**Driverless manure pusher for dairy barns**

**Who needs it**
- Dairy farms that clear solid concrete alleys several times a day and can't find people for it. They buy through dealers, and the farm's own mechanic does the repairs.

**What it must do**
- Run on batteries and push 5,500 N on wet concrete (friction 0.4), at 0.8 m/s or more.
- Work 6 hours on a charge at a mean 2.5 kW, and recharge within 8 hours from our dealers' 58 V, 60 A station for 51.2 V batteries.
- Pass 2.1 m gates, yet sweep 3.0 m. It must narrow again with about 1,550 N of manure halfway along each added side.
- Raise its pushing tool 130 mm with 50 kg of manure on it, and follow hollows 15 mm deep.
- Survive a snag anywhere on its outer edge, on wet or dry floors.

**Limits**
- 4.0 m long when narrow, 1.7 m high, 1,600 kg.
- IP65, in slurry, ammonia and hose water, among cows.
- Stops for people: ISO 13849, PL d. Braking distance 0.3 m from full speed.
- A mechanic with hand tools and a hoist changes a failed wheel drive in half a day.

**Business**
- 100 a year.
- Works cost up to €40,000; product tooling up to €15,000 in all.

**Our shop**
- A farm machinery works that cuts, forms, machines, welds and paints metal. Foundries, forges, moulders, extruders, platers, gear cutters, rubber converters and electronics assemblers supply us.

---

### Grip sets the weight
A push of 5,500 N at friction 0.4 needs 5,500 / (0.4 × 9.81) = 1,400 kg on driven wheels. The ceiling is 1,600 kg, so I aim for 1,400 kg and drive every wheel.

Four cases size the rest:
- full push on the blade, 150 mm above the floor
- a stop with the blade raised and 50 kg on it
- a wing tip caught on a post
- a turn on the spot on dry concrete

### Layouts weighed

| Question | Chosen | Rejected | Why it loses |
|---|---|---|---|
| Traction | four driven wheels, skid steering | two driven wheels and castors | with 60 % of the weight on two wheels, the push is 3.3 kN |
| Width | 1.8 m box blade with two folding wings | sliding extensions; fixed 3 m blade | slides would run in manure; a fixed blade can't pass the gate |
| Lift | carriage on two upright rods | parallel arms | the 220 mm between hull and box takes arms of about 150 mm; with the blade down they would slope 26°, and full push would press it into the floor with 2.6 kN |
| Bodywork | laser-cut, bent and welded plate | pressed panels | press tools for 100 a year would break the €15,000 limit |

### Four wheel cartridges
Shared evenly, each wheel needs 5,500 × 0.365 / 4 = 502 N·m. A 4.8 N·m servo motor through a 115:1 planetary reducer gives, after losses, 495 N·m continuously, which is 7 N·m short, and 950 N·m at peak. At 3,000 rpm the wheel turns at 26 rpm, or 1.0 m/s.

The turn on dry concrete asks more. At friction 0.7 the tyres resist with 0.7 × 13.7 kN × 0.5 m = 4.8 kN·m, which is 740 N·m per wheel, or 740 × 1,550 / 1,400 = 820 N·m once ballasted to 1,550 kg. That lies within the motor's peak and the reducer's 1,000 N·m. The shaft's 43 mm neck sees 61 MPa in shear at 950 N·m.

Two 30212 taper roller bearings carry each shaft in a cast housing. Housing, reducer and motor enter the side wall from outside as one cartridge on eight bolts. Opposite drives end 74 mm apart, so they fit in line across the 810 mm hull.

### A blade that floats
The guide blocks stand 326 mm apart in height. With the blade down, full push puts 5,500 × 366 / 326 = 6.2 kN on the lower pair. The blade's own weight, about 0.48 m ahead of the rods, adds some 5 kN. That is about 5.6 kN per bush, or 6 MPa on 30 × 30 mm, against 140 MPa allowed.

Blade, carriage and wings weigh about 343 kg. The 40 mm lift cylinder gives 15 kN at 120 bar, against 3.9 kN with 50 kg of manure on the blade. It travels from 20 mm below floor level to 150 mm above.

In float, an accumulator at 8 bar carries 1.0 kN and two skids carry the other 2.4 kN, so the rubber edges follow the floor. This costs grip: the tyres keep 11.4 kN and push 4.6 kN, and the skids' drag comes off that.

The blade hangs far forward. Both 100 kg batteries therefore sit behind the middle, and the rear wall is 20 mm plate, about 50 kg, which also serves as bumper. I estimate that the rear wheels lift at 0.31 g with a loaded blade. Stops are held to 0.25 g, which takes 1.0² / (2 × 2.45) = 0.20 m.

### Wings that fold under load
A 0.9 m wing with 1,550 N at its middle needs 700 N·m. A 40/22 cylinder pulls 21 kN at 240 bar. At friction 0.1 the post and hinge pins take 21 kN × 0.1 × (15 + 8) mm = 48 N·m of that. The lever shortens as the wing opens: at 70° out it would be 33.6 mm and leave only 657 N·m. The wings therefore stop at 55°, where it is 42.2 mm and leaves 840 N·m. Its rear anchor rides on the lift carriage, because the barrel clears the box's roof by only 5 mm.

A 25 mm arm on each wing reaches under the box's roof and stops the wing at both ends of its swing. All 5,500 N on the tip would put 5,500 × 896 / 380 = 13 kN on the stop. The arm's 57 × 25 mm section then sees about 340 MPa. S355 of that thickness yields at 345 MPa, so there is no reserve.

The robot should slew away first, at an estimated 1.9 kN on wet floors and 3.7 kN on dry ones; ballasted to 1,550 kg, at 3.7 × 1,550 / 1,400 = 4.1 kN. With an open back the tip's lower corner would bear an estimated 3.2 kN, because the wing is held at its top and twists. A 3 mm back sheet therefore closes each wing into a box.

At 4.1 kN the twist puts 4,100 / (2 × 60) = 34 N/mm into skin and back sheet, or 11 MPa. Where the arm ends, 726 mm from the tip, the top bar bends together with the nearest 70 mm of both sheets. They see 4,100 × 726 / 16,900 = 176 MPa, and S235 yields at 235 MPa. Four holes in each back sheet let water out and cavity wax in.

### What is made, and how

| Pieces | Material | Process and what it asks |
|---|---|---|
| Hull, deck, wing skins, wing back sheets and light bars | S235, 2 to 20 mm; front wall S355, 10 mm | laser, press brake, weld; flat blanks with plain bends |
| Carriage, box, wing roots, stop arms | mostly S355, 3 to 25 mm, with 44 mm guide blocks | laser, bend, weld; bearing seats finished after welding |
| Wheel discs | S355, 8 mm | laser; a welded ring stiffens each |
| Hub housings | cast iron | sand cast round a core, then turned; one simple pattern |
| Hubs; axle shafts | C45; 42CrMo4 | turned and ground; shaft spline hobbed |
| Hinge pins | 42CrMo4 | turned, ground, hard chromed |
| Mudguards | aluminium | rolled sheet with a rolled extruded edge |
| Scraping edges | natural rubber | laser-cut; slots allow 13 mm of wear |
| Skids | 450 HB wear steel | laser, bend; slots allow 6 mm |

### Bought parts, cables and hoses
- Two 51.2 V, 200 Ah batteries hold 20.5 kWh; six hours at 2.5 kW take 15 kWh.
- One 48 V power pack feeds the three cylinders.
- Lidar and satellite antenna stand on the front mast, above the raised blade. A second antenna stands at the rear.
- Two radars look ahead from under the box's roof and one looks astern. With both stop buttons and a radio stop they open a two-channel safety relay. It cuts the hydraulic valves at once, and power and brakes follow after 0.5 s of controlled braking.
- Battery and charging cables run along the right wall, and most signals along the left. The wing hoses leave through the front wall and hang in loops that follow the lift.

### Building and repairing it
The hull is welded and coated first. Drive cartridges, wheels and mudguards follow, then lift, box and wings. The front shelf, batteries and rear shelf drop in through the open deck.

To free a wheel, the mechanic slackens the mudguard's nuts and lifts it off its pegs. With the wheel off and the motor unplugged, the cartridge comes out sideways. The rear motors' plugs lie under the rear battery. That pack only comes out once the rear shelf and the other battery are out, so both 100 kg packs have to be hoisted. I accept this for the balance it gives.

### Against the brief

| Target | Verdict |
|---|---|
| Push 5,500 N | missed in float: 4.6 kN less the skids' drag; grip allows 5.5 kN only when the lift holds the blade, and the heavily loaded front wheels then need more than the motors' continuous torque; floor feelers at the skids must steer the lift in place of the accumulator, so that the tyres keep the blade's weight, and ballast to 1,550 kg then allows 0.4 × 15.2 = 6.1 kN less the rubber edges' drag. The motors' heating has to be worked out for this |
| 0.8 m/s | met: 1.0 m/s |
| 6 h on a charge | met: 15 of 20.5 kWh |
| Recharge in 8 h | met: 400 Ah / 60 A = 6.7 h |
| 2.1 m gate | met: 1.83 m over the arms' eyes |
| Sweep 3.0 m | met: 3.17 m over the rubber edges, with the wings at 55° |
| Narrow under load | met by calculation: 840 N·m left after friction on the shortest lever at 240 bar, with 700 needed |
| Lift 130 mm with 50 kg | met: 150 mm |
| Hollows of 15 mm | to be tested: the lift drops 20 mm, but under full push, at friction 0.1, the guides hold back about 1.7 of the 2.4 kN that lowers the blade; it bridges hollows narrower than itself; with the feelers its whole 3.4 kN lowers it, and the test must show that the lift keeps up at 0.8 m/s |
| Snag on the outer edge | to be tested on wet and dry floors: by calculation the wing sees 176 of 235 MPa with 4.1 kN on the tip's lower corner, at which even the ballasted robot slews on dry floors |
| 4.0 m long, 1.7 m high | met: 3.4 m and 1.48 m |
| 1,600 kg | to be weighed: 1,400 kg by estimate, and 1,550 kg with the ballast |
| IP65, in slurry and ammonia | to be tested; corrosion isn't shown either, and needs its own test, above all on the nickelled brass of the reset switch, release socket and rear signal tower's nut |
| PL d | missed at the sides: the radars are rated PL d, but none is aimed there; each side needs as many on the safety relay as cover the wings' swing and the robot's turns, their number and fields to be worked out; the whole stop circuit is to be tested |
| Braking in 0.3 m | 0.20 m by calculation; to be tested |
| Drive change in half a day | to be tested; the rear pair is the slow case |
| 100 a year | suits laser-cut plate and one casting |
| €40,000 and €15,000 | not costed: parts, labour and tooling have to be priced before release; plate bodywork and bought drives serve them, with tooling kept to one casting pattern with its core box and one extrusion die |

The model that follows doesn't have the floor feelers, the ballast and the side radars yet. All of them hold up the release: the side radars because people could be hit, the others because the robot would miss the push you asked for.

design.py (build123d, millimetres) builds the pieces and their assembly, and ends with product, the parts list, where each made piece names the folder of its shop programs. Its other words: bodies: what moves as one, the first standing still; joins: how the copies of a body hold; joints: a tree, each at 0 in the pose drawn; stops: copies that meet at the end of a range; loops: pins that close a linkage; couples: gears, screws, belts and cables; rolls: how it runs on the floor; cables: drawn only; order: each copy with the way it comes from, and how far; show: about six seconds of the product at work; along: threaded on before the wire is fixed; yearly: how many are made in a year; spec: the ratings, loads, sizes and flows of such a product; drives: what moves each axis; tools: tool points with their payload. Part 1 of 5:

FILE: design.py
"""Driverless manure pushing robot: four driven wheels, a box blade on a lift, two folding wings. x is forward, y to the left."""

import math

from build123d import *


CLEAR = {3: 3.4, 4: 4.5, 5: 5.5, 6: 6.6, 8: 9, 10: 11, 12: 13.5, 16: 16.5, 24: 25}  # clearance holes by thread
PITCH = {3: 0.5, 4: 0.7, 5: 0.8, 6: 1, 8: 1.25, 10: 1.5, 12: 1.75, 24: 3}
BRACKET_THREAD, CAP_THREAD, HOUSING_THREAD = 23, 23, 16  # depths of blind threads
SHAFT_CENTRE, PIN_CENTRE = 5, 2.5  # depths of the 60 degree centre holes
EDGE_BREAK = 0.3  # chamfer on the long cut edges that a hand meets; the plates are drawn without it
SIDES = (1, -1)  # left, right

# Wheels
TYRE_R, TYRE_HALF, CROWN_R, TYRE_LUGS, TYRE_Y = 365, 140, 348, 20, 590
AXLE_X, AXLE_Z = 500, TYRE_R
BEAD_R, RIM_R, RIM_WELL_R, RIM_HALF, RIM_T = 190.5, 210, 172, 121, 4  # 15 inch drop-centre rim
DISC_Y, DISC_T, DISC_R, DISC_TAB_R, RIM_LUG_T = 600, 8, 143, 164, 14
RING_R, RING_FLAT, RING_INNER_R, RING_INNER_FLAT = 138, 126, 95, 87
HUB_PCD, RIM_PCD, RIM_SCREW_ANGLE = 132, 304, 7

# Drive cartridge, by distance from the middle of the hull
HOUSING_Y, HOUSING_L, SPIGOT_D, HOUSING_FLANGE_D, HOUSING_FLANGE_T, HOUSING_PCD = 384, 158, 171, 230, 18, 200
HOUSING_ROOT_D, HOUSING_NOSE_D, HOUSING_THROAT_D, HOUSING_BOSS_D, CAST_STOCK, DRIVE_HOLE_D, PAD_HOLE_D, PAD_T = 152, 138, 98, 168, 3, 172, 180, 12
O_RING, O_RING_GROOVE = (176, 3), (4, 2.3)  # bore and cord; width and depth
BEARING_D, BEARING_OD, BEARING_T, CONE_W, CUP_W = 60, 110, 23.75, 22, 19  # 30212
INNER_CONE_Y, OUTER_CONE_Y, SEAL_D, SEAL_W, SEAL_LAND = 413, 524, 90, 12, 22
SHAFT_Y, STUB_L, NECK_D, COLLAR_D, HUB_BORE, SPACER_D = 311, 84, 43, 74, 55, 69
SPLINE_MODULE, SPLINE_TEETH, SPLINE_ANGLE, SPLINE_TOOTH, SPLINE_PLAY, SPLINE_L = 2.5, 18, 20, 5.38, 0.06, 56  # JIS D 2001, 50 x 18 x 2.5
SHAFT_SPLINE, REDUCER_SPLINE = (43.75, 49.5), (45, 50.75)  # least and greatest diameter
TIGHT_CONE, SLIDING_CONE, TIGHT_CUP = 0.02, -0.02, 0.03  # m5 under the inner cone, g6 under the one that is set, N7 round the cups
TIGHT_HUB = 0.04  # the hub goes on at 100 C, and then grips 2000 N m without its key
HUB_KEY, HUB_KEY_Y = (16, 10, 70, 6), 564  # DIN 6885 A: width, height, length, depth in the shaft
HUB_FLANGE_D, HUB_FLANGE_T, HUB_PILOT_D, HUB_END_Y, CAP_D, CAP_T, CAP_PCD = 165, 18, 92, 620, 77, 12, 36
GASKET_D, GASKET_T, GASKET_SEAT_D, GASKET_ROOM = 69, 3, 71, 2.5
GASKET_RELIEF_D = 19  # holes between the screws take the squeezed rubber, so the cap seats on the hub
SHAFT_END_Y = HUB_END_Y - CAP_T - GASKET_ROOM
REDUCER_D, REDUCER_L, REDUCER_FLANGE_T, REDUCER_PCD, RATIO = 140, 147, 12, 154, 115
MOTOR_SQUARE, MOTOR_D, MOTOR_L, MOTOR_PCD, MOTOR_PILOT_D, MOTOR_SHAFT_D, BRAKE_L, ENCODER_L = 115, 110, 130, 130, 95, 19, 43, 27
MOTOR_Y, MOTOR_PLUG, ENCODER_PLUG = HOUSING_Y - REDUCER_L, (72, 0, -100), (58, 0, -186)

# Hull
HULL_Y, WALL_T, FRONT_T, FLOOR_T, FLOOR_R = 405, 6, 10, 8, 12
REAR_T = 20  # the rear wall is the bumper, and keeps the rear wheels down under the raised blade
INNER_Y, REAR_X, FRONT_X, BELLY_Z, SILL_Z, DECK_Z = HULL_Y - WALL_T, -815, 950, 335, 738, 775
WELL_Z, WELL_HALF, WELL_ANGLE = 238, 85, 60  # the floor dips round each axle
NOSE_Z, NOSE_FOOT, NOSE_CREST_X, NOSE_T, NOSE_R, NOSE_LIP = 895, (545, 778), 650, 4, 16, 50
APRON_Y, APRON_Z, PORT_WINDOW, GUSSET_Y, GUSSET_L, GUSSET_T = 200, 105, (30, 74), 190, 290, 8  # the gussets reach to the fold of the front well
RAIL, RAIL_T, RAIL_X, SEAT_Z, SEAT_W, SEAT_T, REAR_SEAT_W = 30, 4, (-745, 570), 764.5, 50, 6, 21  # the frame that lid and deck panel lie on
BULKHEAD_X, BULKHEAD_T, SILL_T, EDGE_TRIM = 16, 4, 4, (2, 5)  # the trim's wall and its hold on the sheet
TRUNK_Y, TRUNK_Z, TRUNK_WINDOW = 125, 700, (180, 90)  # cable ways through the bulkhead: power on the right, signals on the left
LEDGE_W, LEDGE_T, LEDGE_L, LEDGE_X, SHELF_T, SHELF_Y = 60, 6, 290, (-245, 245), 6, 358
LEDGE_SCREWS, SHELF_SCREW_Y, REAR_SHELF_X, FRONT_SHELF_X, REAR_SHELF_Z, FRONT_SHELF_Z = (-130, 130), 348, (-410, -85), (30, 510), 631, 450
KEEPER_Y, KEEPER_W, KEEPER_T, PAWL_L = 298, 30, 8, 48
STEP_X, STEP_Y, STEP_Z, STEP_T = -885, (-50, 345), 722, 8
GLAND_D, GLAND_PITCH, GLAND_H = 20, 1.5, 22  # M20 x 1.5
FRONT_GLAND_Y, FRONT_GLAND_Z, FLOOR_GLAND_X, REAR_GLAND_Z = 350, (422, 387, 352), (810, 730, 770), 650
UNION_L, UNION_NIPPLE = 10, 12  # hose unions: their M20 x 1.5 thread, and the G1/4 nipple at each end
BONDED_SEALS = {12: (12.7, 14.6, 18, 1.5)}  # lip, inside and outside of the ring, thickness
CHARGE_AT, CHARGE_D, CHARGE_L, CHARGE_SCREWS = (-345, 600), 44, 36, (-34, 34)
RESET_AT, RELEASE_AT, FITTING_L, TOW_EYE_AT = (345, 600), (-345, 545), 18, (0, 395)  # on the rear wall: reset key, brake release socket, their thread; tow eye

# Deck
DECK_Y, SKIRT_Z, PANEL_T, LID_T, LID_KINK_X, LID_SLOPE = 403, 740, 3, 2, -740, 23
PANEL_X, LID_X, TONGUE_X = (-3, 539), -6.5, 560
PANEL_SCREW_Y, PANEL_SCREW_Z, PANEL_SCREW_L, PANEL_PILOT, PANEL_TAB, HINGE_FOOT_T = 280, 742, 16, (8, 12), (40, 46, 10), 6
LID_HINGE_X, LID_HINGE_Z, LID_HINGE_Y, LID_KNUCKLE_D, LID_KNUCKLE_L, LID_PIN_D, LID_PLAY = -5, 778, 140, 12, 59, 6, 0.1
LID_PIN_L, LID_PIN_TIGHT = 80, 0.05  # grooved pin ISO 8745
LATCH_X, LATCH_Y, LATCH, LATCH_CUT, LATCH_SCREWS = -702, 268, (57, 145, 4), (40, 112), (-64, 64)
FOAM_W, LID_FOAM_T, PANEL_FOAM_T, FOAM_Y, LID_FOAM_X, PANEL_FOAM_X = 15, 12, 10, 392, (-739, -14), (4, 537)  # outside sizes of the two seals
LID_RIB_X, LID_RIB_Y, LID_RIB_H, LID_RIB_T, STAY_LUG_T, STAY_SLOT = (-660, -110), 343, 32, 6, 5, 12
CROSS_RIB_X, CROSS_RIB_Y, CROSS_RIB_H = -48, 360, 28  # holds the lid's hinge edge down on its seal
STAY_FOOT, STAY_HEAD, STAY_L, STAY_BODY, STAY_END, STAY_RISE = (-65, 708), (-323, 752), 385, 192, 20, 11  # gas spring 8/18, by x and z

# Mudguards
GUARD_R, GUARD_Z, GUARD_T, GUARD_Y, GUARD_START, GUARD_TAIL = 405, 385, 4, 755, 5, 105
LIP_W, LIP_DEPTH, LIP_R, GUARD_FLANGE_R, GUARD_FLANGE_T = 30, 58, 24, 352, 10
# A mudguard drops onto two pegs, and nuts clamp the ears at its ends; with these slackened it lifts off, and frees the wheel
PEG_R, FRONT_PEGS, REAR_PEGS, PEG_D, PEG_HEAD, PEG_SPIGOT_D, PEG_PLAY = 374, (60, 120), (60, 135), 14, (26, 4), 10, 0.5  # places in degrees round the arch
GUARD_EAR, GUARD_EAR_W, GUARD_EAR_DROP = (385, -14), 36, 32
FLAP_Y, FLAP_Z, FLAP_T, FLAP_SCREW_Z, FLAP_SCREWS, FLAP_STRIP = (420, 730), (135, 330), 6, 310, (-120, 0, 120), (30, 4)
POD_BACK, POD_TOP, POD_Y, POD_T = 380, 250, (562, 722), 3

# Masts, lamps and buttons
MAST_X, MAST, MAST_T, TRAY_Z, TRAY_X, TRAY_Y, TRAY_LIP, BRACKET_T = 810, 25, 2, 1325, (790, 906), 115, 22, 3
MAST_PAD, MAST_PAD_X = (170, 200, 6), 753
MAST_PLUG_T, LIDAR_LEAD_X, COAX_AT = 19, 5, (-7, 4.5)  # places of the leads in the mast
ROOF_FOOT, ROOF_SCREWS = (24, 56, 8), (-16, 16)
ROOF_Z, ROOF_X, ROOF_Y, LIDAR_X, LIDAR_D, LIDAR_H, LIDAR_SCREWS = 1407, 898, 63, 858, 103, 66, (-30, 30)
ANTENNA_X, ANTENNA_D, ANTENNA_H, WHIP_AT, WHIP_H = 820, 108, 49, (876, 24), 70
STUD_D, STUD_PITCH, STUD_L, STUD_BASE, STUD_BORE, STUD_ROOT, STUD_RELIEF = 15.875, 2.309, 16, (32, 4), 10, 6.4, 4  # 5/8-11 UNC; an SMA plug passes the bore
REAR_MAST_X, REAR_MAST_D, REAR_MAST_T, MAST_FOOT, MAST_SCREWS = -842, 32, 2, (50, 90, 8), (-32, 32)
REAR_MAST_RUNS, REAR_MAST_BENDS, REAR_MAST_R = (113, 130, 110, 155), (12, -15, 3), 100
FRONT_TOWER_AT, REAR_TOWER_AT, TOWER_D, TIER_H, TIER_RING, TOWER_BODY_H, FRONT_POLE, REAR_POLE, TOWER_STUD_L = (755, 0), (-848, 308), 50, 36, 5, 50, 84, 62, 18
LAMP_X, LAMP_Y, LAMP, LAMP_Z, LAMP_LENS_D, LAMP_LEAD_X = 772, 232, (44, 100, 102), 105, 88, 735
STOP_X, STOP_Y, STOP_HOLE = 716, 285, 22.3
RADAR, RADAR_SOCKET, RADAR_PLATE_T = (104, 70, 36), (64, 20, 22), 8  # two look ahead from under the box's roof, one astern
RADAR_X, RADAR_Y, RADAR_Z, REAR_RADAR_Z, RADAR_LEAD_Y, REAR_RADAR_LEAD_Y = 1440, 300, 590, 520, 310, 130

# Lift
LIFT, FLOAT = 150, 20  # above the floor, and into its dips
ROD_X, ROD_Y, ROD_D, ROD_THREAD_L, ROD_ROOT, ROD_RELIEF = 995, 125, 30, 32, 9.8, 5
BRACKET, FOOT_H, BRACKET_Z, BRACKET_SCREWS, BRACKET_BORE, LEAD_IN, POST, POST_TOP = (85, 76, 60), 35, (110, 695), (-23, 23), 30.2, 0.8, (76, 23, 5), 777
BLOCK, BLOCK_Z, BLOCK_REACH, GUIDE_BUSH, GUIDE_PLAY, WIPER = (52, 76, 44), (168, 494), 23, (38, 30), 0.16, (5, 7)
CARRIAGE_X, CARRIAGE_T, CARRIAGE_Y, CARRIAGE_WAIST_Y, CARRIAGE_Z, NOTCH_Y, NOTCH_Z = ROD_X + BLOCK_REACH, 15, 360, 285, (BLOCK_Z[0], 588), 178, 540
CHEEK_X, CHEEK_T, CHEEK_Y, CHEEK_Z, WEB_Y, WEB_T = 953, 16, (212, 402), (462, 714), (230, 345), 10
CARRIAGE_RIB_Z, CARRIAGE_RIB_T = 520, 20
HITCH_X, HITCH_Y, UPPER_HITCH_Z, HITCH_R, HITCH_T = 1101.5, 236, 608, 38, 20
TIE_W, TIE_T = 56, 12
LIFT_X, LIFT_FOOT_Z, LIFT_PINS, LIFT_LUG_T, LIFT_LUG_R, LIFT_EYE_W = 984, 135, 380, 10, 24, 25
TUBE_D, BORE_D, LIFT_ROD_D, WING_ROD_D, PIN_D, PORT_D, PORT_H = 50, 40, 25, 22, 20, 13.2, 35  # ports G1/4
STOP_TUBE_D, ROD_GUIDE_L, OIL_WAY_D, PIPE_D, PIPE_R, PIPE_ANGLE = 32, 26, 4, 8, 31, 60  # inside a cylinder, and the pipe to its rod side
SENSOR_PORT = 2  # after the two oil ports
PIN_PLAY, END_PLAY, PIN_END, GRIND_STOCK, CHROME_T = 0.06, 0.8, 4, 0.15, 0.03  # pins go in by hand, and are kept by head and circlip
PISTON_L, LIFT_BARREL_L, LIFT_PISTON_AT, LIFT_PORTS = 32, 330, 112, (86, 38, 62)

# Box blade
BOX_X, BOX_Y, BOX_Z, BOX_T, BOX_R, BOX_LIP, BOX_SIDE_T = (1170, 1586), 900, (55, 640), 5, 8, 24, 20
SIDE_SKIN_T, SIDE_FRAME, SIDE_CORNERS = 3, (25, 50), (30, 150)  # each side is a frame between two skins: its light and heavy members and corners
BOX_SHELF_Z, BOX_SHELF_T, BOX_SHELF_X, BOX_SHELF_WAIST, EDGE_BAR = 245, 8, 1350, 20, (60, 16)
LOWER_HITCH_Z, BACK_RIB_W, BACK_RIB_T = BOX_SHELF_Z - (BOX_SHELF_T + HITCH_T) / 2, 50, 10  # the lower lugs push in line with the shelf
STRIP_H, STRIP_T, STRIP_BOLT_Z, STRIP_WEAR, CLAMP_W, CLAMP_T = 104, 12, 76, 13, 40, 3
BACK_BOLTS, BACK_PITCH, SIDE_BOLTS, SIDE_PITCH, SIDE_BOLT_X, WING_STUDS, WING_PITCH = 12, 140, 3, 114, 1380, 8, 113
SHOE_W, SHOE_H, SHOE_T, SHOE_SOLE, SHOE_RISE, SHOE_ANGLE, SHOE_R, SHOE_GAP = 100, 130, 8, 110, 35, 30, 32, 1  # skids along the travel, with a ramp at each end
SHOE_Y, SHOE_BOLTS, SHOE_BOLT_Z, SHOE_WEAR = 270, (-25, 25), 98, 6

# Wings: u runs along a wing from its hinge, v across it toward the manure
WING_ANGLE, WING_MOST, KNUCKLE_D, KNUCKLE_L, KNUCKLE_TAB, HINGE_PIN_D, HINGE_BUSH, THRUST_T = 45, 55, 26, 55, 2, 16, (18, 25), 2
HINGE_X, HINGE_Y, HINGE_Z = BOX_X[1] + KNUCKLE_TAB + KNUCKLE_D / 2, 894, (138, 411)
WING_U, WING_V, WING_Z, RIB_W, RIB_T, ROOT_T, SKIN_T, MID_RIB_Z, WELD_STUD_L = (-9, 896), KNUCKLE_D / 2 + KNUCKLE_TAB, (45, 615), 57, 10, 25, 3, 315, 30
ARM_U, ARM_T, ARM_EYE_R, ARM_TAPER_U, ARM_TIP, ARM_NOTCH = (-400, 170), 25, 21, -150, (40, 45), 12
STOP_RIB_V, STOP_RIB_H, STOP_RIB_T, STOP_TOOTH_W = (-230, 218), 25, 16, 40
WING_BACK_LAP, WING_BACK_EYE_U, WING_DRAIN_D = 6, 30, 12  # the back sheet's hold on the root bar, its notch for the arm's eye, its drains
ARM_Z = WING_Z[1] - RIB_T - ARM_T
TOP_KNUCKLE_Z = ARM_Z - KNUCKLE_L - 1  # a third bearing, between the arm and the upper hinge, takes the cylinder's pull
POST_U, POST_V, POST_D, POST_COLLAR_D, FORK_H = 16, 49, 30, 44, 58
KEEP_PIN, KEEP_PIN_Z = (6, 40), 628  # across collar and post
ANCHOR_X, ANCHOR_Y, CYLINDER_Z, ANCHOR_EYE_W, ANCHOR_LUG_T, ANCHOR_LUG_R = 992, 363, 670, 58, 8, 35
WING_BARREL_L, WING_PISTON_AT, WING_PORTS, SPARE_STROKE = 520, 335, (104, 56, 80), 3  # ports underneath; the piston has room left at both of the wing's stops
CIRCLIPS = {16: (15.2, 1, 1.1), 20: (19, 1.2, 1.3), 30: (28.6, 1.5, 1.6)}  # DIN 471: groove, thickness, groove's width
CIRCLIP_LUGS = {16: (2.2, 3.7, 3.5, 3.4, 1.7), 20: (2.6, 4, 4, 3.6, 2), 30: (3.5, 5, 4, 4.2, 2)}  # ring's width; lug's height and width, gap, hole

# Electrics and hydraulics: length, width, height, and the sockets on top
EAR, EAR_T, SOCKET_H = 18, 4, 12
BATTERY, BATTERY_AT, BATTERY_FLANGE_Z = (340, 600, 275), ((-245, 346), (-590, 442)), 56  # x and underside: both lie behind the middle, and balance the blade
BATTERY_POSTS = {"plus": (-1, 235), "minus": (-1, 205), "can in": (1, 205), "can out": (1, 235)}  # side and height
BATTERY_PAD, BATTERY_SCREW_X, BATTERY_SCREW_Y = (240, 96, 12), (-80, 80), BATTERY[1] / 2 + 16
BATTERY_SCREWS = [(x, s * BATTERY_SCREW_Y) for x in BATTERY_SCREW_X for s in SIDES]
UNITS = {
    "Motor controller": ((110, 180, 55), {"supply": (30, -55), "motor": (-30, -55), "encoder": (-30, 55), "can in": (30, 20), "can out": (30, 60)}),
    "Distribution block": ((110, 230, 45), {"pack": (30, -90), "front right": (30, -45), "front left": (30, 0), "rear minus": (30, 45), "front minus": (30, 90),
                                            "rear right": (-30, -90), "charge": (-30, -45), "plus": (-30, 0), "rear left": (-30, 45), "converter": (-30, 90)}),
    "Isolator": ((70, 70, 50), {"front": (18, -18), "rear": (-18, -18), "out": (18, 18)}),
    "Main fuse": ((70, 60, 45), {"in": (18, 15), "out": (-18, 15), "converter": (18, -15), "charge": (-18, -15)}),
    "Contactor": ((70, 70, 58), {"in": (18, -18), "out": (-18, 18), "coil": (18, 18)}),
    "Converter": ((110, 160, 45), {"plus": (-30, -55), "minus": (-30, 0), "relay": (-30, 55), "computer": (30, 0), "board": (30, 55)}),
    "Safety relay": ((110, 130, 60), {"supply": (-34, -48), "first coil": (-34, -16), "second coil": (-34, 16), "reset": (-34, 48), "plug switch": (0, -48), "rear radar": (0, 16), "board": (0, 48),
                                      "right stop": (34, -48), "aerial": (34, -16), "front radar": (34, 16), "left stop": (34, 48)}),
    "Computer": ((110, 190, 60), {"supply": (-30, 0), "can": (30, -65), "receiver": (30, 65), "lidar": (30, 0), "board": (-30, 65)}),
    "Receiver": ((90, 130, 40), {"computer": (-25, -45), "front antenna": (25, -45), "rear antenna": (-25, 45), "whip": (25, 45)}),
    "Diplexer": ((60, 60, 22), {"whip": (15, 0), "modem": (-15, 15), "stop": (-15, -15)}),
}
UNIT_AT = {  # the third contactor is the charger's
    "Motor controller": [(430, 135), (430, -55), (-330, 240), (-330, -240)], "Distribution block": [(-165, -50)], "Isolator": [(-165, -295)], "Main fuse": [(-165, -205)],
    "Contactor": [(-330, -25), (-330, 95), (-330, -105)], "Converter": [(110, -65)], "Safety relay": [(110, 100)], "Computer": [(270, -55)], "Receiver": [(270, 113)], "Diplexer": [(430, 285)],
}
PACK_AT, PACK_AXIS_Z, PACK_FOOT, PACK_SCREWS = (270, -245), 90, (110, 180, 6), [(x, y) for x in (-45, 5) for y in (-78, 78)]
PACK_PORTS, PACK_PORT_Z, PACK_POWER, PACK_COILS = [(x, y) for y in (0, -40, 40) for x in (20, -5)], 190, (-200, 0, 164), (-55, -40, 190)
CASE_AT, CASE, CASE_WALL, CASE_LID_T, BOARD, BOARD_CORNER, BOARD_Z = (190, 261), (220, 150, 60), 3, 4, (180, 110, 1.6), 2, 12
CASE_SOCKET_D, CASE_SOCKET_L, CASE_SOCKET_FLANGE = 16, 15, (20, 4)  # for M12 plugs
BOARD_SCREWS = [(x * (BOARD[0] / 2 - 6), y * (BOARD[1] / 2 - 6)) for x in (-1, 0, 1) for y in SIDES]
CASE_SCREWS = [(x * (CASE[0] / 2 - 7), y * (CASE[1] / 2 - 7)) for x in SIDES for y in SIDES]
BOARD_PLUGS = {
    "supply": (-65, 44), "can": (-39, 44), "left sensor": (-13, 44), "right sensor": (13, 44), "lift sensor": (39, 44),
    "stop": (-68, -44), "valves": (-42, -44), "left lamp": (-13, -44), "right lamp": (13, -44), "front tower": (39, -44), "rear tower": (65, -44),
}

UP = (Align.CENTER, Align.CENTER, Align.MIN)
DOWN = (Align.CENTER, Align.CENTER, Align.MAX)
X, Y, Z = Vector(1, 0, 0), Vector(0, 1, 0), Vector(0, 0, 1)


def polar(r, angle):
    return (r * math.cos(math.radians(angle)), r * math.sin(math.radians(angle)))


def circle_of(pcd, count, start=0):
    return [polar(pcd / 2, start + 360 * k / count) for k in range(count)]


def row(count, pitch, middle=0):
    return [middle + (k - (count - 1) / 2) * pitch for k in range(count)]


def middle(span):
    return (span[0] + span[1]) / 2


def length(span):
    return span[1] - span[0]


def rounded(corners):
    """A face through corners (x, y) or (x, y, radius)."""
    if sum(a[0] * b[1] - b[0] * a[1] for a, b in zip(corners, [*corners[1:], corners[0]])) < 0:
        corners = corners[::-1]
    with BuildSketch() as sketch:
        Polygon(*[c[:2] for c in corners], align=None)
        for x, y, radius in (c for c in corners if len(c) == 3):
            fillet(sketch.vertices().sort_by_distance((x, y, 0))[0], radius)
    return sketch.sketch


def between(xs, ys, radius=None):
    """A rectangle between two x and two y."""
    return rounded([(xs[i], ys[k], radius) if radius else (xs[i], ys[k]) for i, k in ((0, 0), (1, 0), (1, 1), (0, 1))])


def folded(path, thickness, radius):
    """The section of a bent sheet: one face follows path, the metal lies to its left, and radius is inside each bend."""
    ways = [(Vector(b) - Vector(a)).normalized() for a, b in zip(path, path[1:])]
    near, far = [], []
    for point, before, after in zip(path, [ways[0], *ways], [*ways, ways[-1]]):
        turn, other = before.cross(after).Z, Vector(point) + Z.cross(before + after) * (thickness / (1 + before.dot(after)))
        radii = (radius + thickness, radius) if turn > 0 else (radius, radius + thickness)
        near.append((*point, radii[0]) if abs(turn) > 1e-6 else point)
        far.append((other.X, other.Y, radii[1]) if abs(turn) > 1e-6 else (other.X, other.Y))
    return rounded(near + far[::-1])


def holes(d, centres):
    """Round holes in the sketch at hand."""
    with Locations(*centres):
        Circle(d / 2, mode=Mode.SUBTRACT)


def slots(wide, centres, run):
    """Upright slots in the sketch at hand, from each centre up by run, or down."""
    with Locations(*[(x, y + run / 2) for x, y in centres]):
        SlotCenterToCenter(abs(run), wide, rotation=90, mode=Mode.SUBTRACT)


def blind_holes(plane, d, centres, depth):
    """Blind holes in the part at hand; plane lies on the face and looks out of it."""
    with Locations(*[plane.location * Pos(*c) for c in centres]):
        Cylinder(d / 2, depth, align=DOWN, mode=Mode.SUBTRACT)


def tapped_holes(plane, d, centres, depth):
    """Blind threads in the part at hand, each with the run-out and point of its tap drill."""
    core, floor = (d - PITCH[d]) / 2, depth + 1.5 * PITCH[d] + 0.1
    bore = turned([(0, 0), (d / 2, 0), (d / 2, -depth), (core, -depth), (core, -floor), (0, -floor - 0.6 * core)])
    with Locations(*[plane.location * Pos(*c) for c in centres]):
        add(bore, mode=Mode.SUBTRACT)


def plate(face, thickness, *drilled):
    """A flat piece: its outline, and (diameter, centres) for each size of hole."""
    with BuildPart() as piece:
        with BuildSketch():
            add(face)
            for d, centres in drilled:
                holes(d, centres)
        extrude(amount=thickness)
    return piece.part


def turned(profile):
    """A round piece about z from its half section of (radius, z) or (radius, z, corner radius)."""
    with BuildPart() as piece:
        with BuildSketch(Plane.XZ):
            add(rounded(profile))
        revolve(axis=Axis.Z)
    return piece.part


def sleeve(outer, bore, long, edge=0.5):
    with BuildPart() as piece:
        Cylinder(outer / 2, long, align=UP)
        Cylinder(bore / 2, long, align=UP, mode=Mode.SUBTRACT)
        if edge:
            chamfer(piece.edges().filter_by(GeomType.CIRCLE), edge)
    return piece.part


def lug(reach, radius, thickness, hole):
    """A round-ended lug; its hole is at the origin and its foot at x = -reach."""
    with BuildPart() as piece:
        with BuildSketch():
            add(between((-reach, 0), (-radius, radius)))
            Circle(radius)
            add(between((-reach - radius, -reach), (-radius, radius)), mode=Mode.SUBTRACT)
            holes(hole, [(0, 0)])
        extrude(amount=thickness)
    return piece.part


# ---------------------------------------------------------------- hull

WELL_RUN = (BELLY_Z - WELL_Z) / math.tan(math.radians(WELL_ANGLE))
WELLS = [p for x in (-AXLE_X, AXLE_X) for p in ((x - WELL_HALF - WELL_RUN, BELLY_Z), (x - WELL_HALF, WELL_Z), (x + WELL_HALF, WELL_Z), (x + WELL_HALF + WELL_RUN, BELLY_Z))]
FLOOR_Z, INNER_FRONT_X, INNER_REAR_X = BELLY_Z + FLOOR_T, FRONT_X - FRONT_T, REAR_X + REAR_T
RAIL_FOOT_Z, SEAT_Y, UNDER_SEAT_Z = SEAT_Z - RAIL, INNER_Y - RAIL, SEAT_Z - SEAT_T
HOUSING_BOLTS = circle_of(HOUSING_PCD, 8, 22.5)
GUARD_PEGS = [(x + p[0], GUARD_Z + p[1]) for x, angles in ((AXLE_X, FRONT_PEGS), (-AXLE_X, REAR_PEGS)) for p in (polar(PEG_R, a) for a in angles)]
GUARD_STUDS = [(x + end * GUARD_EAR[0], GUARD_Z + GUARD_EAR[1]) for x, ends in ((AXLE_X, SIDES), (-AXLE_X, (1,))) for end in ends]
RADAR_GLAND, BOX_GLAND = (RADAR_LEAD_Y, FRONT_GLAND_Z[1]), (RADAR_LEAD_Y, RADAR_Z + RADAR_SOCKET[1])
FRONT_GLANDS = [(s * FRONT_GLAND_Y, z) for s in SIDES for z in FRONT_GLAND_Z] + [RADAR_GLAND]
REAR_GLANDS = [(y, REAR_GLAND_Z) for y in (0, REAR_RADAR_LEAD_Y, REAR_TOWER_AT[1])]
LOWER_BRACKET_BOLTS, UPPER_BRACKET_BOLTS = ([(s * ROD_Y + y, z + high / 2) for s in SIDES for y in BRACKET_SCREWS] for z, high in zip(BRACKET_Z, (FOOT_H, BRACKET[2])))


def make_side_wall():
    """Drawn in x and z of the robot."""
    belly = [(x, z, FLOOR_R + FLOOR_T * (z == WELL_Z)) for x, z in WELLS]
    top = [(FRONT_X, NOSE_Z, NOSE_R + NOSE_T), (NOSE_CREST_X, NOSE_Z, NOSE_R + NOSE_T), NOSE_FOOT, (NOSE_FOOT[0], SILL_Z), (REAR_X, SILL_Z)]
    with BuildPart() as wall:
        with BuildSketch():
            add(rounded([(REAR_X, BELLY_Z), *belly, (FRONT_X, BELLY_Z), *top]))
            for x in (-AXLE_X, AXLE_X):
                holes(DRIVE_HOLE_D, [(x, AXLE_Z)])
                holes(CLEAR[12], [(x + a, AXLE_Z + b) for a, b in HOUSING_BOLTS])
            holes(PEG_SPIGOT_D + 0.2, GUARD_PEGS)
        extrude(amount=WALL_T)
    return wall.part


def make_floor():
    with BuildPart() as floor:
        with BuildSketch(Plane.XZ):
            add(folded([(INNER_REAR_X, BELLY_Z), *WELLS, (INNER_FRONT_X, BELLY_Z)], FLOOR_T, FLOOR_R))
        extrude(amount=INNER_Y, both=True)
        blind_holes(Plane.XY.offset(FLOOR_Z), GLAND_D, [(x, 0) for x in FLOOR_GLAND_X], FLOOR_T)
    return floor.part


def make_front_wall():
    """Drawn in y and z. Its apron carries the foot of the lift, and has a window behind the cylinder's ports"""
    half = [(APRON_Y, APRON_Z, 15), (APRON_Y, BELLY_Z, 15), (INNER_Y, BELLY_Z), (INNER_Y, NOSE_Z - NOSE_LIP)]
    with BuildSketch() as face:
        add(rounded(half + [(-c[0], *c[1:]) for c in half[::-1]]))
        with Locations((0, LIFT_FOOT_Z + LIFT_PORTS[SENSOR_PORT])):
            RectangleRounded(*PORT_WINDOW, 12, mode=Mode.SUBTRACT)
    return plate(face.sketch, FRONT_T, (CLEAR[12], LOWER_BRACKET_BOLTS), (12.5, UPPER_BRACKET_BOLTS), (GLAND_D, FRONT_GLANDS))


def make_rear_wall():
    y, z = CHARGE_AT
    return plate(between((-INNER_Y, INNER_Y), (BELLY_Z, SILL_Z - SILL_T)), REAR_T, (GLAND_D, [*REAR_GLANDS, RESET_AT, RELEASE_AT]), (24, [TOW_EYE_AT]), (CHARGE_D + 1, [CHARGE_AT]),
                 (6, [(y + k, z) for k in CHARGE_SCREWS] + [(k, REAR_RADAR_Z) for k, _ in ear_holes(RADAR)]))


def make_bulkhead():
    half = [(INNER_Y, FLOOR_Z), (INNER_Y, RAIL_FOOT_Z), (INNER_Y - RAIL_T, RAIL_FOOT_Z), (INNER_Y - RAIL_T, UNDER_SEAT_Z)]
    with BuildPart() as bulkhead:
        with BuildSketch():
            add(rounded(half + [(-y, z) for y, z in half[::-1]]))
            with Locations(*[(s * TRUNK_Y, TRUNK_Z) for s in SIDES]):
                RectangleRounded(*TRUNK_WINDOW, 12, mode=Mode.SUBTRACT)
            holes(10.5, [(s * PANEL_SCREW_Y, PANEL_SCREW_Z) for s in SIDES])
        extrude(amount=BULKHEAD_T)
    return bulkhead.part


def make_edge_trim():
    """A U of rubber round a cable window."""
    (wide, high), (wall, hold) = TRUNK_WINDOW, EDGE_TRIM
    with BuildPart() as trim:
        with BuildSketch():
            RectangleRounded(wide + 2 * hold, high + 2 * hold, 12 + hold)
            RectangleRounded(wide - 2 * wall, high - 2 * wall, 12 - wall, mode=Mode.SUBTRACT)
        extrude(amount=BULKHEAD_T / 2 + wall, both=True)
        with BuildSketch():
            Rectangle(wide + 3 * hold, high + 3 * hold)
            RectangleRounded(wide, high, 12, mode=Mode.SUBTRACT)
        extrude(amount=BULKHEAD_T / 2, both=True, mode=Mode.SUBTRACT)
    return trim.part


def mast_opening(side, radius):
    with BuildSketch() as opening:
        with Locations((MAST_X, 0)):
            RectangleRounded(side, side, radius)
    return opening.sketch


def make_mast_pad():
    """Lies on the nose; the mast and the tower's stud go through both."""
    long, wide, thick = MAST_PAD
    with BuildPart() as pad:
        with BuildSketch():
            add(between((MAST_PAD_X - long / 2, MAST_PAD_X + long / 2), (-wide / 2, wide / 2), 5))
            add(mast_opening(MAST + 0.2, 3), mode=Mode.SUBTRACT)
            holes(CLEAR[16], [FRONT_TOWER_AT])
        extrude(amount=thick)
    return pad.part


def make_nose():
    top = Plane.XY.offset(NOSE_Z)
    with BuildPart() as nose:
        with BuildSketch(Plane.XZ):
            add(folded([(FRONT_X, NOSE_Z - NOSE_LIP), (FRONT_X, NOSE_Z), (NOSE_CREST_X, NOSE_Z), NOSE_FOOT], NOSE_T, NOSE_R))
        extrude(amount=INNER_Y, both=True)
        blind_holes(top, STOP_HOLE, [(STOP_X, s * STOP_Y) for s in SIDES], NOSE_T)
        blind_holes(top, CLEAR[10], [(LAMP_X, s * LAMP_Y) for s in SIDES], NOSE_T)
        blind_holes(top, 10, [(LAMP_LEAD_X, s * LAMP_Y) for s in SIDES], NOSE_T)
        blind_holes(top, CLEAR[16], [FRONT_TOWER_AT], NOSE_T)
        extrude(top * mast_opening(MAST + 0.2, 3), amount=-NOSE_T, mode=Mode.SUBTRACT)
    return nose.part


def make_drive_pad():
    with BuildPart() as pad:
        with BuildSketch():
            Circle(HOUSING_FLANGE_D / 2)
            holes(PAD_HOLE_D, [(0, 0)])
            holes(12, HOUSING_BOLTS)
        extrude(amount=PAD_T)
    return pad.part


def make_gusset():
    high = BELLY_Z - APRON_Z - 15
    return plate(rounded([(0, -15), (15, 0), (GUSSET_L, 0), (GUSSET_L, -15), (15, -high), (0, -high)]), GUSSET_T)


def make_ledge():
    return plate(between((-LEDGE_L / 2, LEDGE_L / 2), (INNER_Y - LEDGE_W, INNER_Y)), LEDGE_T, (6, [(x, SHELF_SCREW_Y) for x in LEDGE_SCREWS]))


def make_rail():
    """An angle along z with its corner on the axis."""
    with BuildPart() as rail:
        with BuildSketch():
            Polygon((0, 0), (RAIL, 0), (RAIL, RAIL_T), (RAIL_T, RAIL_T), (RAIL_T, RAIL), (0, RAIL), align=None)
        extrude(amount=length(RAIL_X) / 2, both=True)
    return rail.part


def make_seat_bar():
    return plate(between((0, SEAT_W), (-SEAT_Y, SEAT_Y)), SEAT_T)


def make_rear_seat_bar():
    return plate(between((0, REAR_SEAT_W), (-SEAT_Y, SEAT_Y)), SEAT_T)


def make_rear_sill():
    """Closes the hull under the lid's tail."""
    back = RAIL_X[0] - SILL_T
    with BuildPart() as sill:
        with BuildSketch(Plane.XZ):
            add(folded([(back, SEAT_Z), (back, SILL_Z), (REAR_X, SILL_Z)], SILL_T, SILL_T))
        extrude(amount=INNER_Y, both=True)
    return sill.part


def make_front_sill():
    """Closes the hull between the front seat bar and the nose. Drawn in y and z."""
    slope = math.atan2(NOSE_Z - NOSE_FOOT[1], NOSE_CREST_X - NOSE_FOOT[0])
    top = NOSE_FOOT[1] + (RAIL_X[1] - NOSE_FOOT[0]) * math.tan(slope) - NOSE_T / math.cos(slope)
    return plate(between((-INNER_Y, INNER_Y), (UNDER_SEAT_Z, top)), SILL_T)


def make_hinge_foot():
    return plate(between((-LID_KNUCKLE_L / 2, LID_KNUCKLE_L / 2), (SEAT_Z, LID_HINGE_Z - LID_KNUCKLE_D / 2)), HINGE_FOOT_T)


def make_battery_pad():
    long, wide, thick = BATTERY_PAD
    return plate(between((-long / 2, long / 2), (INNER_Y - wide, INNER_Y)), thick, (8, [(x, BATTERY_SCREW_Y) for x in BATTERY_SCREW_X]))


def make_latch_keeper():
    return plate(rounded([(-KEEPER_W / 2, INNER_Y), (-KEEPER_W / 2, KEEPER_Y, 5), (KEEPER_W / 2, KEEPER_Y, 5), (KEEPER_W / 2, INNER_Y)]), KEEPER_T)


def make_rear_step():
    face = rounded([(REAR_X, STEP_Y[0]), (REAR_X, STEP_Y[1]), (STEP_X, STEP_Y[1], 10), (STEP_X, STEP_Y[0], 10)])
    return plate(face, STEP_T, (14, [(REAR_MAST_X, 0)]), (CLEAR[16], [REAR_TOWER_AT]), (8, [(REAR_MAST_X, y) for y in MAST_SCREWS]))


def make_lift_lug():
    return lug(LIFT_X - FRONT_X, LIFT_LUG_R, LIFT_LUG_T, PIN_D)


# ---------------------------------------------------------------- deck


def make_deck_panel():
    t, (back, front) = PANEL_T, PANEL_X
    with BuildPart() as panel:
        with BuildSketch(Plane.YZ.offset(back)):
            add(folded([(DECK_Y, SKIRT_Z), (DECK_Y, DECK_Z), (-DECK_Y, DECK_Z), (-DECK_Y, SKIRT_Z)], t, t))
        extrude(amount=front - back)
        with BuildSketch(Plane.XY.offset(DECK_Z - t)):  # a tongue that hooks under the nose
            add(between((front, TONGUE_X), (9 - INNER_Y, INNER_Y - 9)))
        extrude(amount=t)
        with BuildSketch(Plane.XY.offset(DECK_Z - t)):  # room for the hinges
            for s in SIDES:
                add(between((back, LID_HINGE_X + LID_KNUCKLE_D / 2 + 1), (s * (LID_HINGE_Y - LID_KNUCKLE_L - 2), s * (LID_HINGE_Y + LID_KNUCKLE_L + 2))))
        extrude(amount=t, mode=Mode.SUBTRACT)
    return panel.part


def make_panel_tab():
    wide, high, thick = PANEL_TAB
    top = DECK_Z - PANEL_T
    return plate(rounded([(-wide / 2, top), (-wide / 2, top - high, 5), (wide / 2, top - high, 5), (wide / 2, top)]), thick, (10, [(0, PANEL_SCREW_Z)]))


def make_lid():
    t, slope = LID_T, math.tan(math.radians(LID_SLOPE))
    tail, flat_y, start = (REAR_X, DECK_Z - (LID_KINK_X - REAR_X) * slope), DECK_Y - 2 * LID_T - 2, LID_KINK_X + 3
    with BuildPart() as lid:
        with BuildSketch(Plane.YZ.offset(start)):
            add(folded([(DECK_Y, SKIRT_Z), (DECK_Y, DECK_Z), (-DECK_Y, DECK_Z), (-DECK_Y, SKIRT_Z)], t, t))
        extrude(amount=LID_X - start)
        with BuildSketch(Plane.XZ):  # the sloping tail
            add(folded([(start, DECK_Z), (LID_KINK_X, DECK_Z), tail], t, t))
        extrude(amount=flat_y, both=True)
        with BuildSketch(Plane.XZ.offset(-DECK_Y), Plane.XZ.offset(DECK_Y - t)):  # the skirts run on beside it
            add(rounded([(start, SKIRT_Z), (start, DECK_Z - 3 * t), (LID_KINK_X - 3 * t / slope, DECK_Z - 3 * t), tail, (REAR_X, SKIRT_Z)]))
        extrude(amount=t)
        with BuildSketch(Plane.XY.offset(DECK_Z - t)):
            with Locations(*[(LATCH_X, s * LATCH_Y) for s in SIDES]):
                RectangleRounded(LATCH_CUT[0] + 0.6, LATCH_CUT[1] + 0.6, 4)
            for s in SIDES:  # each hinge's notch: a seat for the lid's knuckle, and room for the fixed one
                add(between((LID_HINGE_X - math.sqrt((LID_KNUCKLE_D / 2 - 0.5) ** 2 - (LID_HINGE_Z - DECK_Z) ** 2), LID_X), (s * (LID_HINGE_Y - LID_KNUCKLE_L - 2), s * LID_HINGE_Y)))
                add(between((LID_HINGE_X - LID_KNUCKLE_D / 2 - 1, LID_X), (s * LID_HINGE_Y, s * (LID_HINGE_Y + LID_KNUCKLE_L + 2))))
        extrude(amount=t, mode=Mode.SUBTRACT)
        blind_holes(Plane.XY.offset(DECK_Z), CLEAR[4], [(LATCH_X, s * LATCH_Y + y) for s in SIDES for y in LATCH_SCREWS], t)
    return lid.part


def rib_face(span, high):
    (back, front), top = span, DECK_Z - LID_T
    return rounded([(back, top), (back, top - 8), (back + 60, top - high), (front - 60, top - high), (front, top - 8), (front, top)])


def make_lid_rib():
    return plate(rib_face(LID_RIB_X, LID_RIB_H), LID_RIB_T, (6, [STAY_HEAD]))


def make_lid_cross_rib():
    return plate(rib_face((-CROSS_RIB_Y, CROSS_RIB_Y), CROSS_RIB_H), LID_RIB_T)


def make_stay_lug():
    """Hangs from bulkhead and seat bar; the gas spring's stud drops into its slot."""
    (x, z), low = STAY_FOOT, UNDER_SEAT_Z - RAIL
    with BuildPart() as lug:
        with BuildSketch():
            add(rounded([(BULKHEAD_X, UNDER_SEAT_Z), (BULKHEAD_X + BULKHEAD_T - SEAT_W, UNDER_SEAT_Z), (x + STAY_SLOT, z + STAY_SLOT, 5), (x - STAY_SLOT, z + STAY_SLOT, 3),
                         (x - STAY_SLOT, z - STAY_SLOT, 5), (x + STAY_SLOT, z - STAY_SLOT, 8), (BULKHEAD_X, low)]))
            with Locations((x, z + STAY_SLOT)):
                SlotCenterToCenter(2 * STAY_SLOT, CLEAR[6], rotation=90, mode=Mode.SUBTRACT)
        extrude(amount=STAY_LUG_T)
    return lug.part


STAY_SHUT = math.dist(STAY_FOOT, STAY_HEAD)


def stay_socket(x, way):
    """A ball socket at x with its shank along way, in the part at hand."""
    with Locations((x, 0, STAY_RISE - 3)):
        Cylinder(8, 10, align=UP)
    with Locations(Location((x + way * 6, 0, STAY_RISE), (0, 90 * way, 0))):
        Cylinder(5, STAY_END - 6, align=UP)
    with Locations((x, 0, STAY_RISE)):
        Sphere(5.1, mode=Mode.SUBTRACT)


def along_stay(x):
    return Plane((x, 0, STAY_RISE), Y, X)


def make_stay_tube():
    guide = STAY_END + STAY_BODY - 26
    with BuildPart() as tube:
        with BuildSketch(along_stay(STAY_END)):
            Circle(9)
        extrude(amount=STAY_BODY)
        blind_holes(along_stay(guide), 15, [(0, 0)], guide - STAY_END - 4)
        blind_holes(along_stay(STAY_END + STAY_BODY), 8.2, [(0, 0)], 26)
        stay_socket(0, 1)
    return tube.part


def make_stay_rod():
    piston = STAY_END + STAY_BODY - 26 - (STAY_L - STAY_SHUT)
    with BuildPart() as rod:
        with BuildSketch(along_stay(piston)):
            Circle(4)
        extrude(amount=STAY_SHUT - STAY_END - piston)
        with BuildSketch(along_stay(piston)):
            Circle(7.4)
        extrude(amount=-8)
        stay_socket(STAY_SHUT, -1)
    return rod.part


def make_stay_stud():
    with BuildPart() as stud:
        hexagon(8, 3.8)
        Cylinder(2.7, STAY_RISE, align=UP)
        shank(6, 12.5)
        with Locations((0, 0, STAY_RISE)):
            Sphere(5)
    return stud.part


def make_hull_knuckle():
    return sleeve(LID_KNUCKLE_D, LID_PIN_D, LID_KNUCKLE_L, 0.3)


def make_lid_knuckle():
    return sleeve(LID_KNUCKLE_D - 1, LID_PIN_D + LID_PLAY, LID_KNUCKLE_L, 0.3)


def make_lid_pin():
    """Its grooved half grips the hull's knuckle, and the lid turns on its plain half. The ridges are drawn as one band"""
    r, band, long = LID_PIN_D / 2, (LID_PIN_D + LID_PIN_TIGHT) / 2, LID_PIN_L
    return turned([(0, 0), (band - 0.3, 0), (band, 0.3), (band, long / 2), (r, long / 2), (r, long - 0.8), (r - 0.8, long), (0, long)])


def foam_frame(span, thickness):
    with BuildPart() as seal:
        with BuildSketch():
            add(between(span, (-FOAM_Y, FOAM_Y)))
            add(between((span[0] + FOAM_W, span[1] - FOAM_W), (FOAM_W - FOAM_Y, FOAM_Y - FOAM_W)), mode=Mode.SUBTRACT)
        extrude(amount=thickness)
    return seal.part


def make_lid_seal():
    return foam_frame(LID_FOAM_X, LID_FOAM_T)


def make_panel_seal():
    return foam_frame(PANEL_FOAM_X, PANEL_FOAM_T)


def make_latch():
    with BuildPart() as latch:
        with BuildSketch():
            RectangleRounded(*LATCH[:2], 5)
            holes(CLEAR[4], [(0, y) for y in LATCH_SCREWS])
        extrude(amount=LATCH[2])
        with BuildSketch():
            RectangleRounded(*LATCH_CUT, 4)
        extrude(amount=-22)
        with BuildSketch(Plane.XY.offset(LATCH[2])):  # the finger recess
            RectangleRounded(LATCH_CUT[0] - 6, LATCH_CUT[1] - 8, 3)
        extrude(amount=-14, mode=Mode.SUBTRACT)
        Cylinder(6.05, 60, mode=Mode.SUBTRACT)
    return latch.part


def make_latch_pawl():
    under = RAIL_FOOT_Z - KEEPER_T - DECK_Z
    with BuildPart() as pawl:
        Cylinder(6, -under, align=DOWN)
        with Locations((0, 0, LATCH[2] - 14)):
            Cylinder(14, 15, align=UP)
        with BuildSketch(Plane.XY.offset(under)):
            with Locations((PAWL_L / 2 - 5, 0)):
                SlotOverall(PAWL_L + 10, 20)
        extrude(amount=-4)
    return pawl.part


# ---------------------------------------------------------------- mudguards: drawn about their centre, x forward, y up, z across

ARCH_Y = (HULL_Y + GUARD_FLANGE_T, GUARD_Y - LIP_W)
ARCH_W = length(ARCH_Y)
FLAP_MID = middle(FLAP_Y)


def arch_face(outer, inner, end, tail=0):
    with BuildSketch() as arch:
        Circle(outer)
        Circle(inner, mode=Mode.SUBTRACT)
        Polygon((0, 0), *[polar(2 * outer, a) for a in (GUARD_START, 60, 120, end)], align=None, mode=Mode.INTERSECT)
        if tail:
            add(between((-outer, -inner), (-tail, 0)))
    return arch.sketch


def make_front_arch():
    with BuildPart() as arch:
        extrude(arch_face(GUARD_R, GUARD_R - GUARD_T, 180 - GUARD_START), amount=ARCH_W / 2, both=True)
    return arch.part


def make_rear_arch():
    with BuildPart() as arch:
        extrude(arch_face(GUARD_R, GUARD_R - GUARD_T, 180, GUARD_TAIL), amount=ARCH_W / 2, both=True)
    return arch.part


def lip_section():
    """Radius and width of the extruded edge."""
    return folded([(GUARD_R, 0), (GUARD_R, LIP_W), (GUARD_R - LIP_DEPTH, LIP_W)], GUARD_T, LIP_R - GUARD_T)


def lip(end, tail, way):
    with BuildPart() as edge:
        with BuildSketch(Plane.XZ.rotated((0, 0, GUARD_START))):
            add(lip_section())
        revolve(axis=Axis.Z, revolution_arc=end - GUARD_START)
        if tail:
            with BuildSketch(Plane.XZ.rotated((0, 0, end))):
                add(lip_section())
            extrude(amount=tail, dir=-Y)
        if way < 0:
            mirror(about=Plane.XY, mode=Mode.REPLACE)
    return edge.part


def make_front_lip():
    return lip(180 - GUARD_START, 0, 1)


def make_right_rear_lip():
    return lip(180, GUARD_TAIL, 1)


def make_left_rear_lip():
    return lip(180, GUARD_TAIL, -1)

def guard_flange(face, pegs, ends):
    """All its slots are open downward"""
    x, z = GUARD_EAR
    with BuildPart() as flange:
        with BuildSketch():
            add(face)
            for end in ends:
                inner, outer = end * (x - GUARD_EAR_W / 2), end * polar(GUARD_R, GUARD_START)[0]
                top = polar(GUARD_R, GUARD_START)[1]
                add(rounded([(inner, top), (inner, -GUARD_EAR_DROP, 5), (outer, -GUARD_EAR_DROP, 5), (outer, top)]))
            slots(PEG_D + PEG_PLAY, [polar(PEG_R, a) for a in pegs], -GUARD_FLANGE_R / 2)
            slots(CLEAR[10] + 1, [(end * x, z) for end in ends], -GUARD_EAR_DROP)
        extrude(amount=GUARD_FLANGE_T)
    return flange.part


def make_front_guard_flange():
    return guard_flange(arch_face(GUARD_R, GUARD_FLANGE_R, 180 - GUARD_START), FRONT_PEGS, SIDES)


def make_rear_guard_flange():
    return guard_flange(arch_face(GUARD_R, GUARD_FLANGE_R, 180, GUARD_TAIL), REAR_PEGS, (1,))


def make_guard_peg():
    """Its spigot is welded tight from inside the hull"""
    (head_d, head_t), neck, spigot = PEG_HEAD, GUARD_FLANGE_T + PEG_PLAY, PEG_SPIGOT_D / 2
    return turned([(0, -WALL_T), (spigot - 1, -WALL_T), (spigot, 1 - WALL_T), (spigot, 0), (PEG_D / 2, 0), (PEG_D / 2, neck), (head_d / 2 - 1.5, neck), (head_d / 2, neck + 1.5),
                   (head_d / 2, neck + head_t), (0, neck + head_t)])


FLAP_HOLES = [(y, FLAP_SCREW_Z) for y in FLAP_SCREWS]
FLAP_BAR_T = 8


def make_flap_bar():
    """Welded inside the tail of a rear mudguard."""
    return plate(between((-length(FLAP_Y) / 2, length(FLAP_Y) / 2 - 5), (FLAP_SCREW_Z - 20, FLAP_SCREW_Z + 20)), FLAP_BAR_T, (6, FLAP_HOLES))


def make_mud_flap():
    return plate(between((-length(FLAP_Y) / 2, length(FLAP_Y) / 2), FLAP_Z, 5), FLAP_T, (CLEAR[6], FLAP_HOLES))


def make_flap_strip():
    wide, thick = FLAP_STRIP
    return plate(between((-length(FLAP_Y) / 2, length(FLAP_Y) / 2), (FLAP_SCREW_Z - wide / 2, FLAP_SCREW_Z + wide / 2), 3), thick, (CLEAR[6], FLAP_HOLES))


def on_arch(v):
    return math.sqrt(GUARD_R**2 - v**2)


def make_pod():
    with BuildPart() as pod:
        with BuildSketch():
            add(folded([(-on_arch(POD_TOP - POD_T), POD_TOP), (-POD_BACK, POD_TOP), (-POD_BACK, on_arch(POD_BACK - POD_T))], POD_T, POD_T + 1))
        extrude(amount=length(POD_Y) / 2, both=True)
    return pod.part


def make_pod_cheek():
    back, top = POD_BACK - POD_T, POD_TOP - POD_T
    with BuildPart() as cheek:
        with BuildSketch():
            add(rounded([(-on_arch(top) - 6, top), (-back, top, POD_T + 1), (-back, on_arch(back) + 10), (-on_arch(top) - 6, on_arch(back) + 10)]))
            Circle(GUARD_R, mode=Mode.SUBTRACT)
        extrude(amount=POD_T)
    return cheek.part


def make_reflector():
    return plate(between((-45, 45), (-20, 20), 4), 6)


# ---------------------------------------------------------------- masts and what they carry


MAST_FOOT_Z = NOSE_Z - NOSE_T - 5
ROOF_FOOT_X = (TRAY_X[0] - ROOF_FOOT[0], TRAY_X[0])
ROOF_BOLTS = [(middle(ROOF_FOOT_X), y) for y in ROOF_SCREWS]


def make_front_mast():
    with BuildPart() as mast:
        with BuildSketch():
            RectangleRounded(MAST, MAST, 3)
            RectangleRounded(MAST - 2 * MAST_T, MAST - 2 * MAST_T, 3 - MAST_T, mode=Mode.SUBTRACT)
        extrude(amount=TRAY_Z - MAST_FOOT_Z)
    return mast.part


def make_mast_plug():
    """A slit grommet in the top of the mast: it is laid round the three leads once their plugs are through"""
    half, (x, y) = MAST / 2 - MAST_T, COAX_AT
    return plate(between((-half, half), (-half, half), 3 - MAST_T), MAST_PLUG_T, (6, [(LIDAR_LEAD_X, 0)]), (2.5, [(x, s * y) for s in SIDES]))


def roof_foot(thickness, hole):
    """Behind the roof's wall. The roof unbolts here, so that the lidar lifts out with its lead"""
    (back, front), half = ROOF_FOOT_X, ROOF_FOOT[1] / 2
    return plate(rounded([(front, half), (back, half, 5), (back, -half, 5), (front, -half)]), thickness, (hole, ROOF_BOLTS))


def make_roof_foot():
    return roof_foot(ROOF_FOOT[2], 6)


def make_sensor_tray():
    with BuildPart() as tray:
        with BuildSketch(Plane.YZ.offset(TRAY_X[0])):
            add(folded([(-TRAY_Y, TRAY_LIP), (-TRAY_Y, 0), (TRAY_Y, 0), (TRAY_Y, TRAY_LIP)], BRACKET_T, BRACKET_T))
        extrude(amount=length(TRAY_X))
        add(roof_foot(BRACKET_T, CLEAR[6]))
        extrude(mast_opening(MAST - 2 * MAST_T, 2), amount=BRACKET_T, mode=Mode.SUBTRACT)
        blind_holes(Plane.XY.offset(BRACKET_T), CLEAR[5], [(LIDAR_X, y) for y in LIDAR_SCREWS], BRACKET_T)
    return tray.part


def make_sensor_roof():
    with BuildPart() as roof:
        with BuildSketch(Plane.XZ):
            add(folded([(ROOF_X, 0), (TRAY_X[0], 0), (TRAY_X[0], TRAY_Z + BRACKET_T - ROOF_Z)], BRACKET_T, BRACKET_T))
        extrude(amount=ROOF_Y, both=True)
        blind_holes(Plane.XY, STUD_BORE, [(ANTENNA_X, 0)], BRACKET_T)
        blind_holes(Plane.XY, CLEAR[8], [WHIP_AT], BRACKET_T)
    return roof.part


def make_antenna_stud():
    (base_d, base_t), r, root = STUD_BASE, STUD_D / 2, STUD_ROOT
    return turned([(STUD_BORE / 2 + 1, 0), (base_d / 2, 0), (base_d / 2, base_t), (root, base_t), (root, base_t + STUD_RELIEF), (r, base_t + STUD_RELIEF), (r, base_t + STUD_L - 1.5), (r - 1.5, base_t + STUD_L),
                   (STUD_BORE / 2, base_t + STUD_L), (STUD_BORE / 2, 1)])


def make_cable_bush():
    """Lines an antenna stud or the mast's foot; its collar lies on z = 0"""
    return turned([(3, 1), (STUD_ROOT, 1), (STUD_ROOT, 0), (STUD_BORE / 2 + 0.1, 0), (STUD_BORE / 2 + 0.1, -24), (3, -24)])


def rear_mast_path():
    """Straights and bends of the cranked mast, in x and z."""
    edges, point, way = [], Vector(0, 0, 0), Z
    for run, bend in zip(REAR_MAST_RUNS, (*REAR_MAST_BENDS, 0)):
        edges.append(Edge.make_line(point, point := point + way * run))
        if bend:
            centre = point + Y.cross(way) * math.copysign(REAR_MAST_R, bend)
            edges.append(Edge.make_tangent_arc(point, way, point := centre + (point - centre).rotate(Axis.Y, bend)))
            way = way.rotate(Axis.Y, bend)
    return Wire(edges)


def make_rear_mast():
    with BuildPart() as mast:
        with BuildSketch():
            Circle(REAR_MAST_D / 2)
            Circle(REAR_MAST_D / 2 - REAR_MAST_T, mode=Mode.SUBTRACT)
        sweep(path=rear_mast_path())
    return mast.part


def make_mast_foot():
    long, wide, thick = MAST_FOOT
    return plate(between((-long / 2, long / 2), (-wide / 2, wide / 2), 6), thick, (STUD_BORE, [(0, 0)]), (CLEAR[8], [(0, y) for y in MAST_SCREWS]))


def make_antenna():
    r = ANTENNA_D / 2
    return turned([(STUD_D / 2, 0), (16, 0), (16, 3), (12, 5), (12, 8, 3), (r, 17), (r, 20), (0, 20), (0, STUD_L + 1), (STUD_D / 2, STUD_L + 1)])


def make_radome():
    r = ANTENNA_D / 2 - 5
    with BuildPart() as dome:
        with BuildSketch(Plane.XZ):
            with BuildLine():
                Polyline((0, ANTENNA_H), (0, 20), (r, 20))
                TangentArc((0, ANTENNA_H), (r, 20), tangent=(1, 0))
            make_face()
        revolve(axis=Axis.Z)
    return dome.part


def make_whip():
    return turned([(0, -11), (4, -11), (4, 0), (9, 0), (9, 4), (3.5, 10), (3, 40), (1.5, 42), (1.5, WHIP_H - 4), (2.5, WHIP_H - 3), (2.5, WHIP_H), (0, WHIP_H)])


def make_lidar():
    r = LIDAR_D / 2
    with BuildPart() as lidar:
        add(turned([(0, 0), (r, 0), (r, 12), (r - 4, 12), (r - 4, LIDAR_H - 10), (r, LIDAR_H - 10), (r, LIDAR_H, 3), (0, LIDAR_H)]))
        blind_holes(Plane.XY.rotated((180, 0, 0)), 5, [(0, y) for y in LIDAR_SCREWS], 10)
    return lidar.part


def make_lidar_window():
    return sleeve(LIDAR_D - 2, LIDAR_D - 8, LIDAR_H - 22, 0)


def tier_z(pole, k):
    return pole + TOWER_BODY_H + k * (TIER_H + TIER_RING)


def tower(pole, tiers):
    """Foot, pole and lamp core; the stud is M16 x 1.5."""
    r, core = TOWER_D / 2, TOWER_D / 2 - 3
    rings = [p for k in range(tiers) for p in ((r, tier_z(pole, k)), (core, tier_z(pole, k)), (core, tier_z(pole, k) + TIER_H), (r, tier_z(pole, k) + TIER_H))]
    top = tier_z(pole, tiers) + 6
    return turned([(3.5, -TOWER_STUD_L), (8, -TOWER_STUD_L), (8, 0), (27, 0), (27, 10, 3), (6.5, 10), (6.5, pole), (r, pole, 3), *rings, (r, top, 4), (0, top), (0, pole + 20), (3.5, pole + 20)])
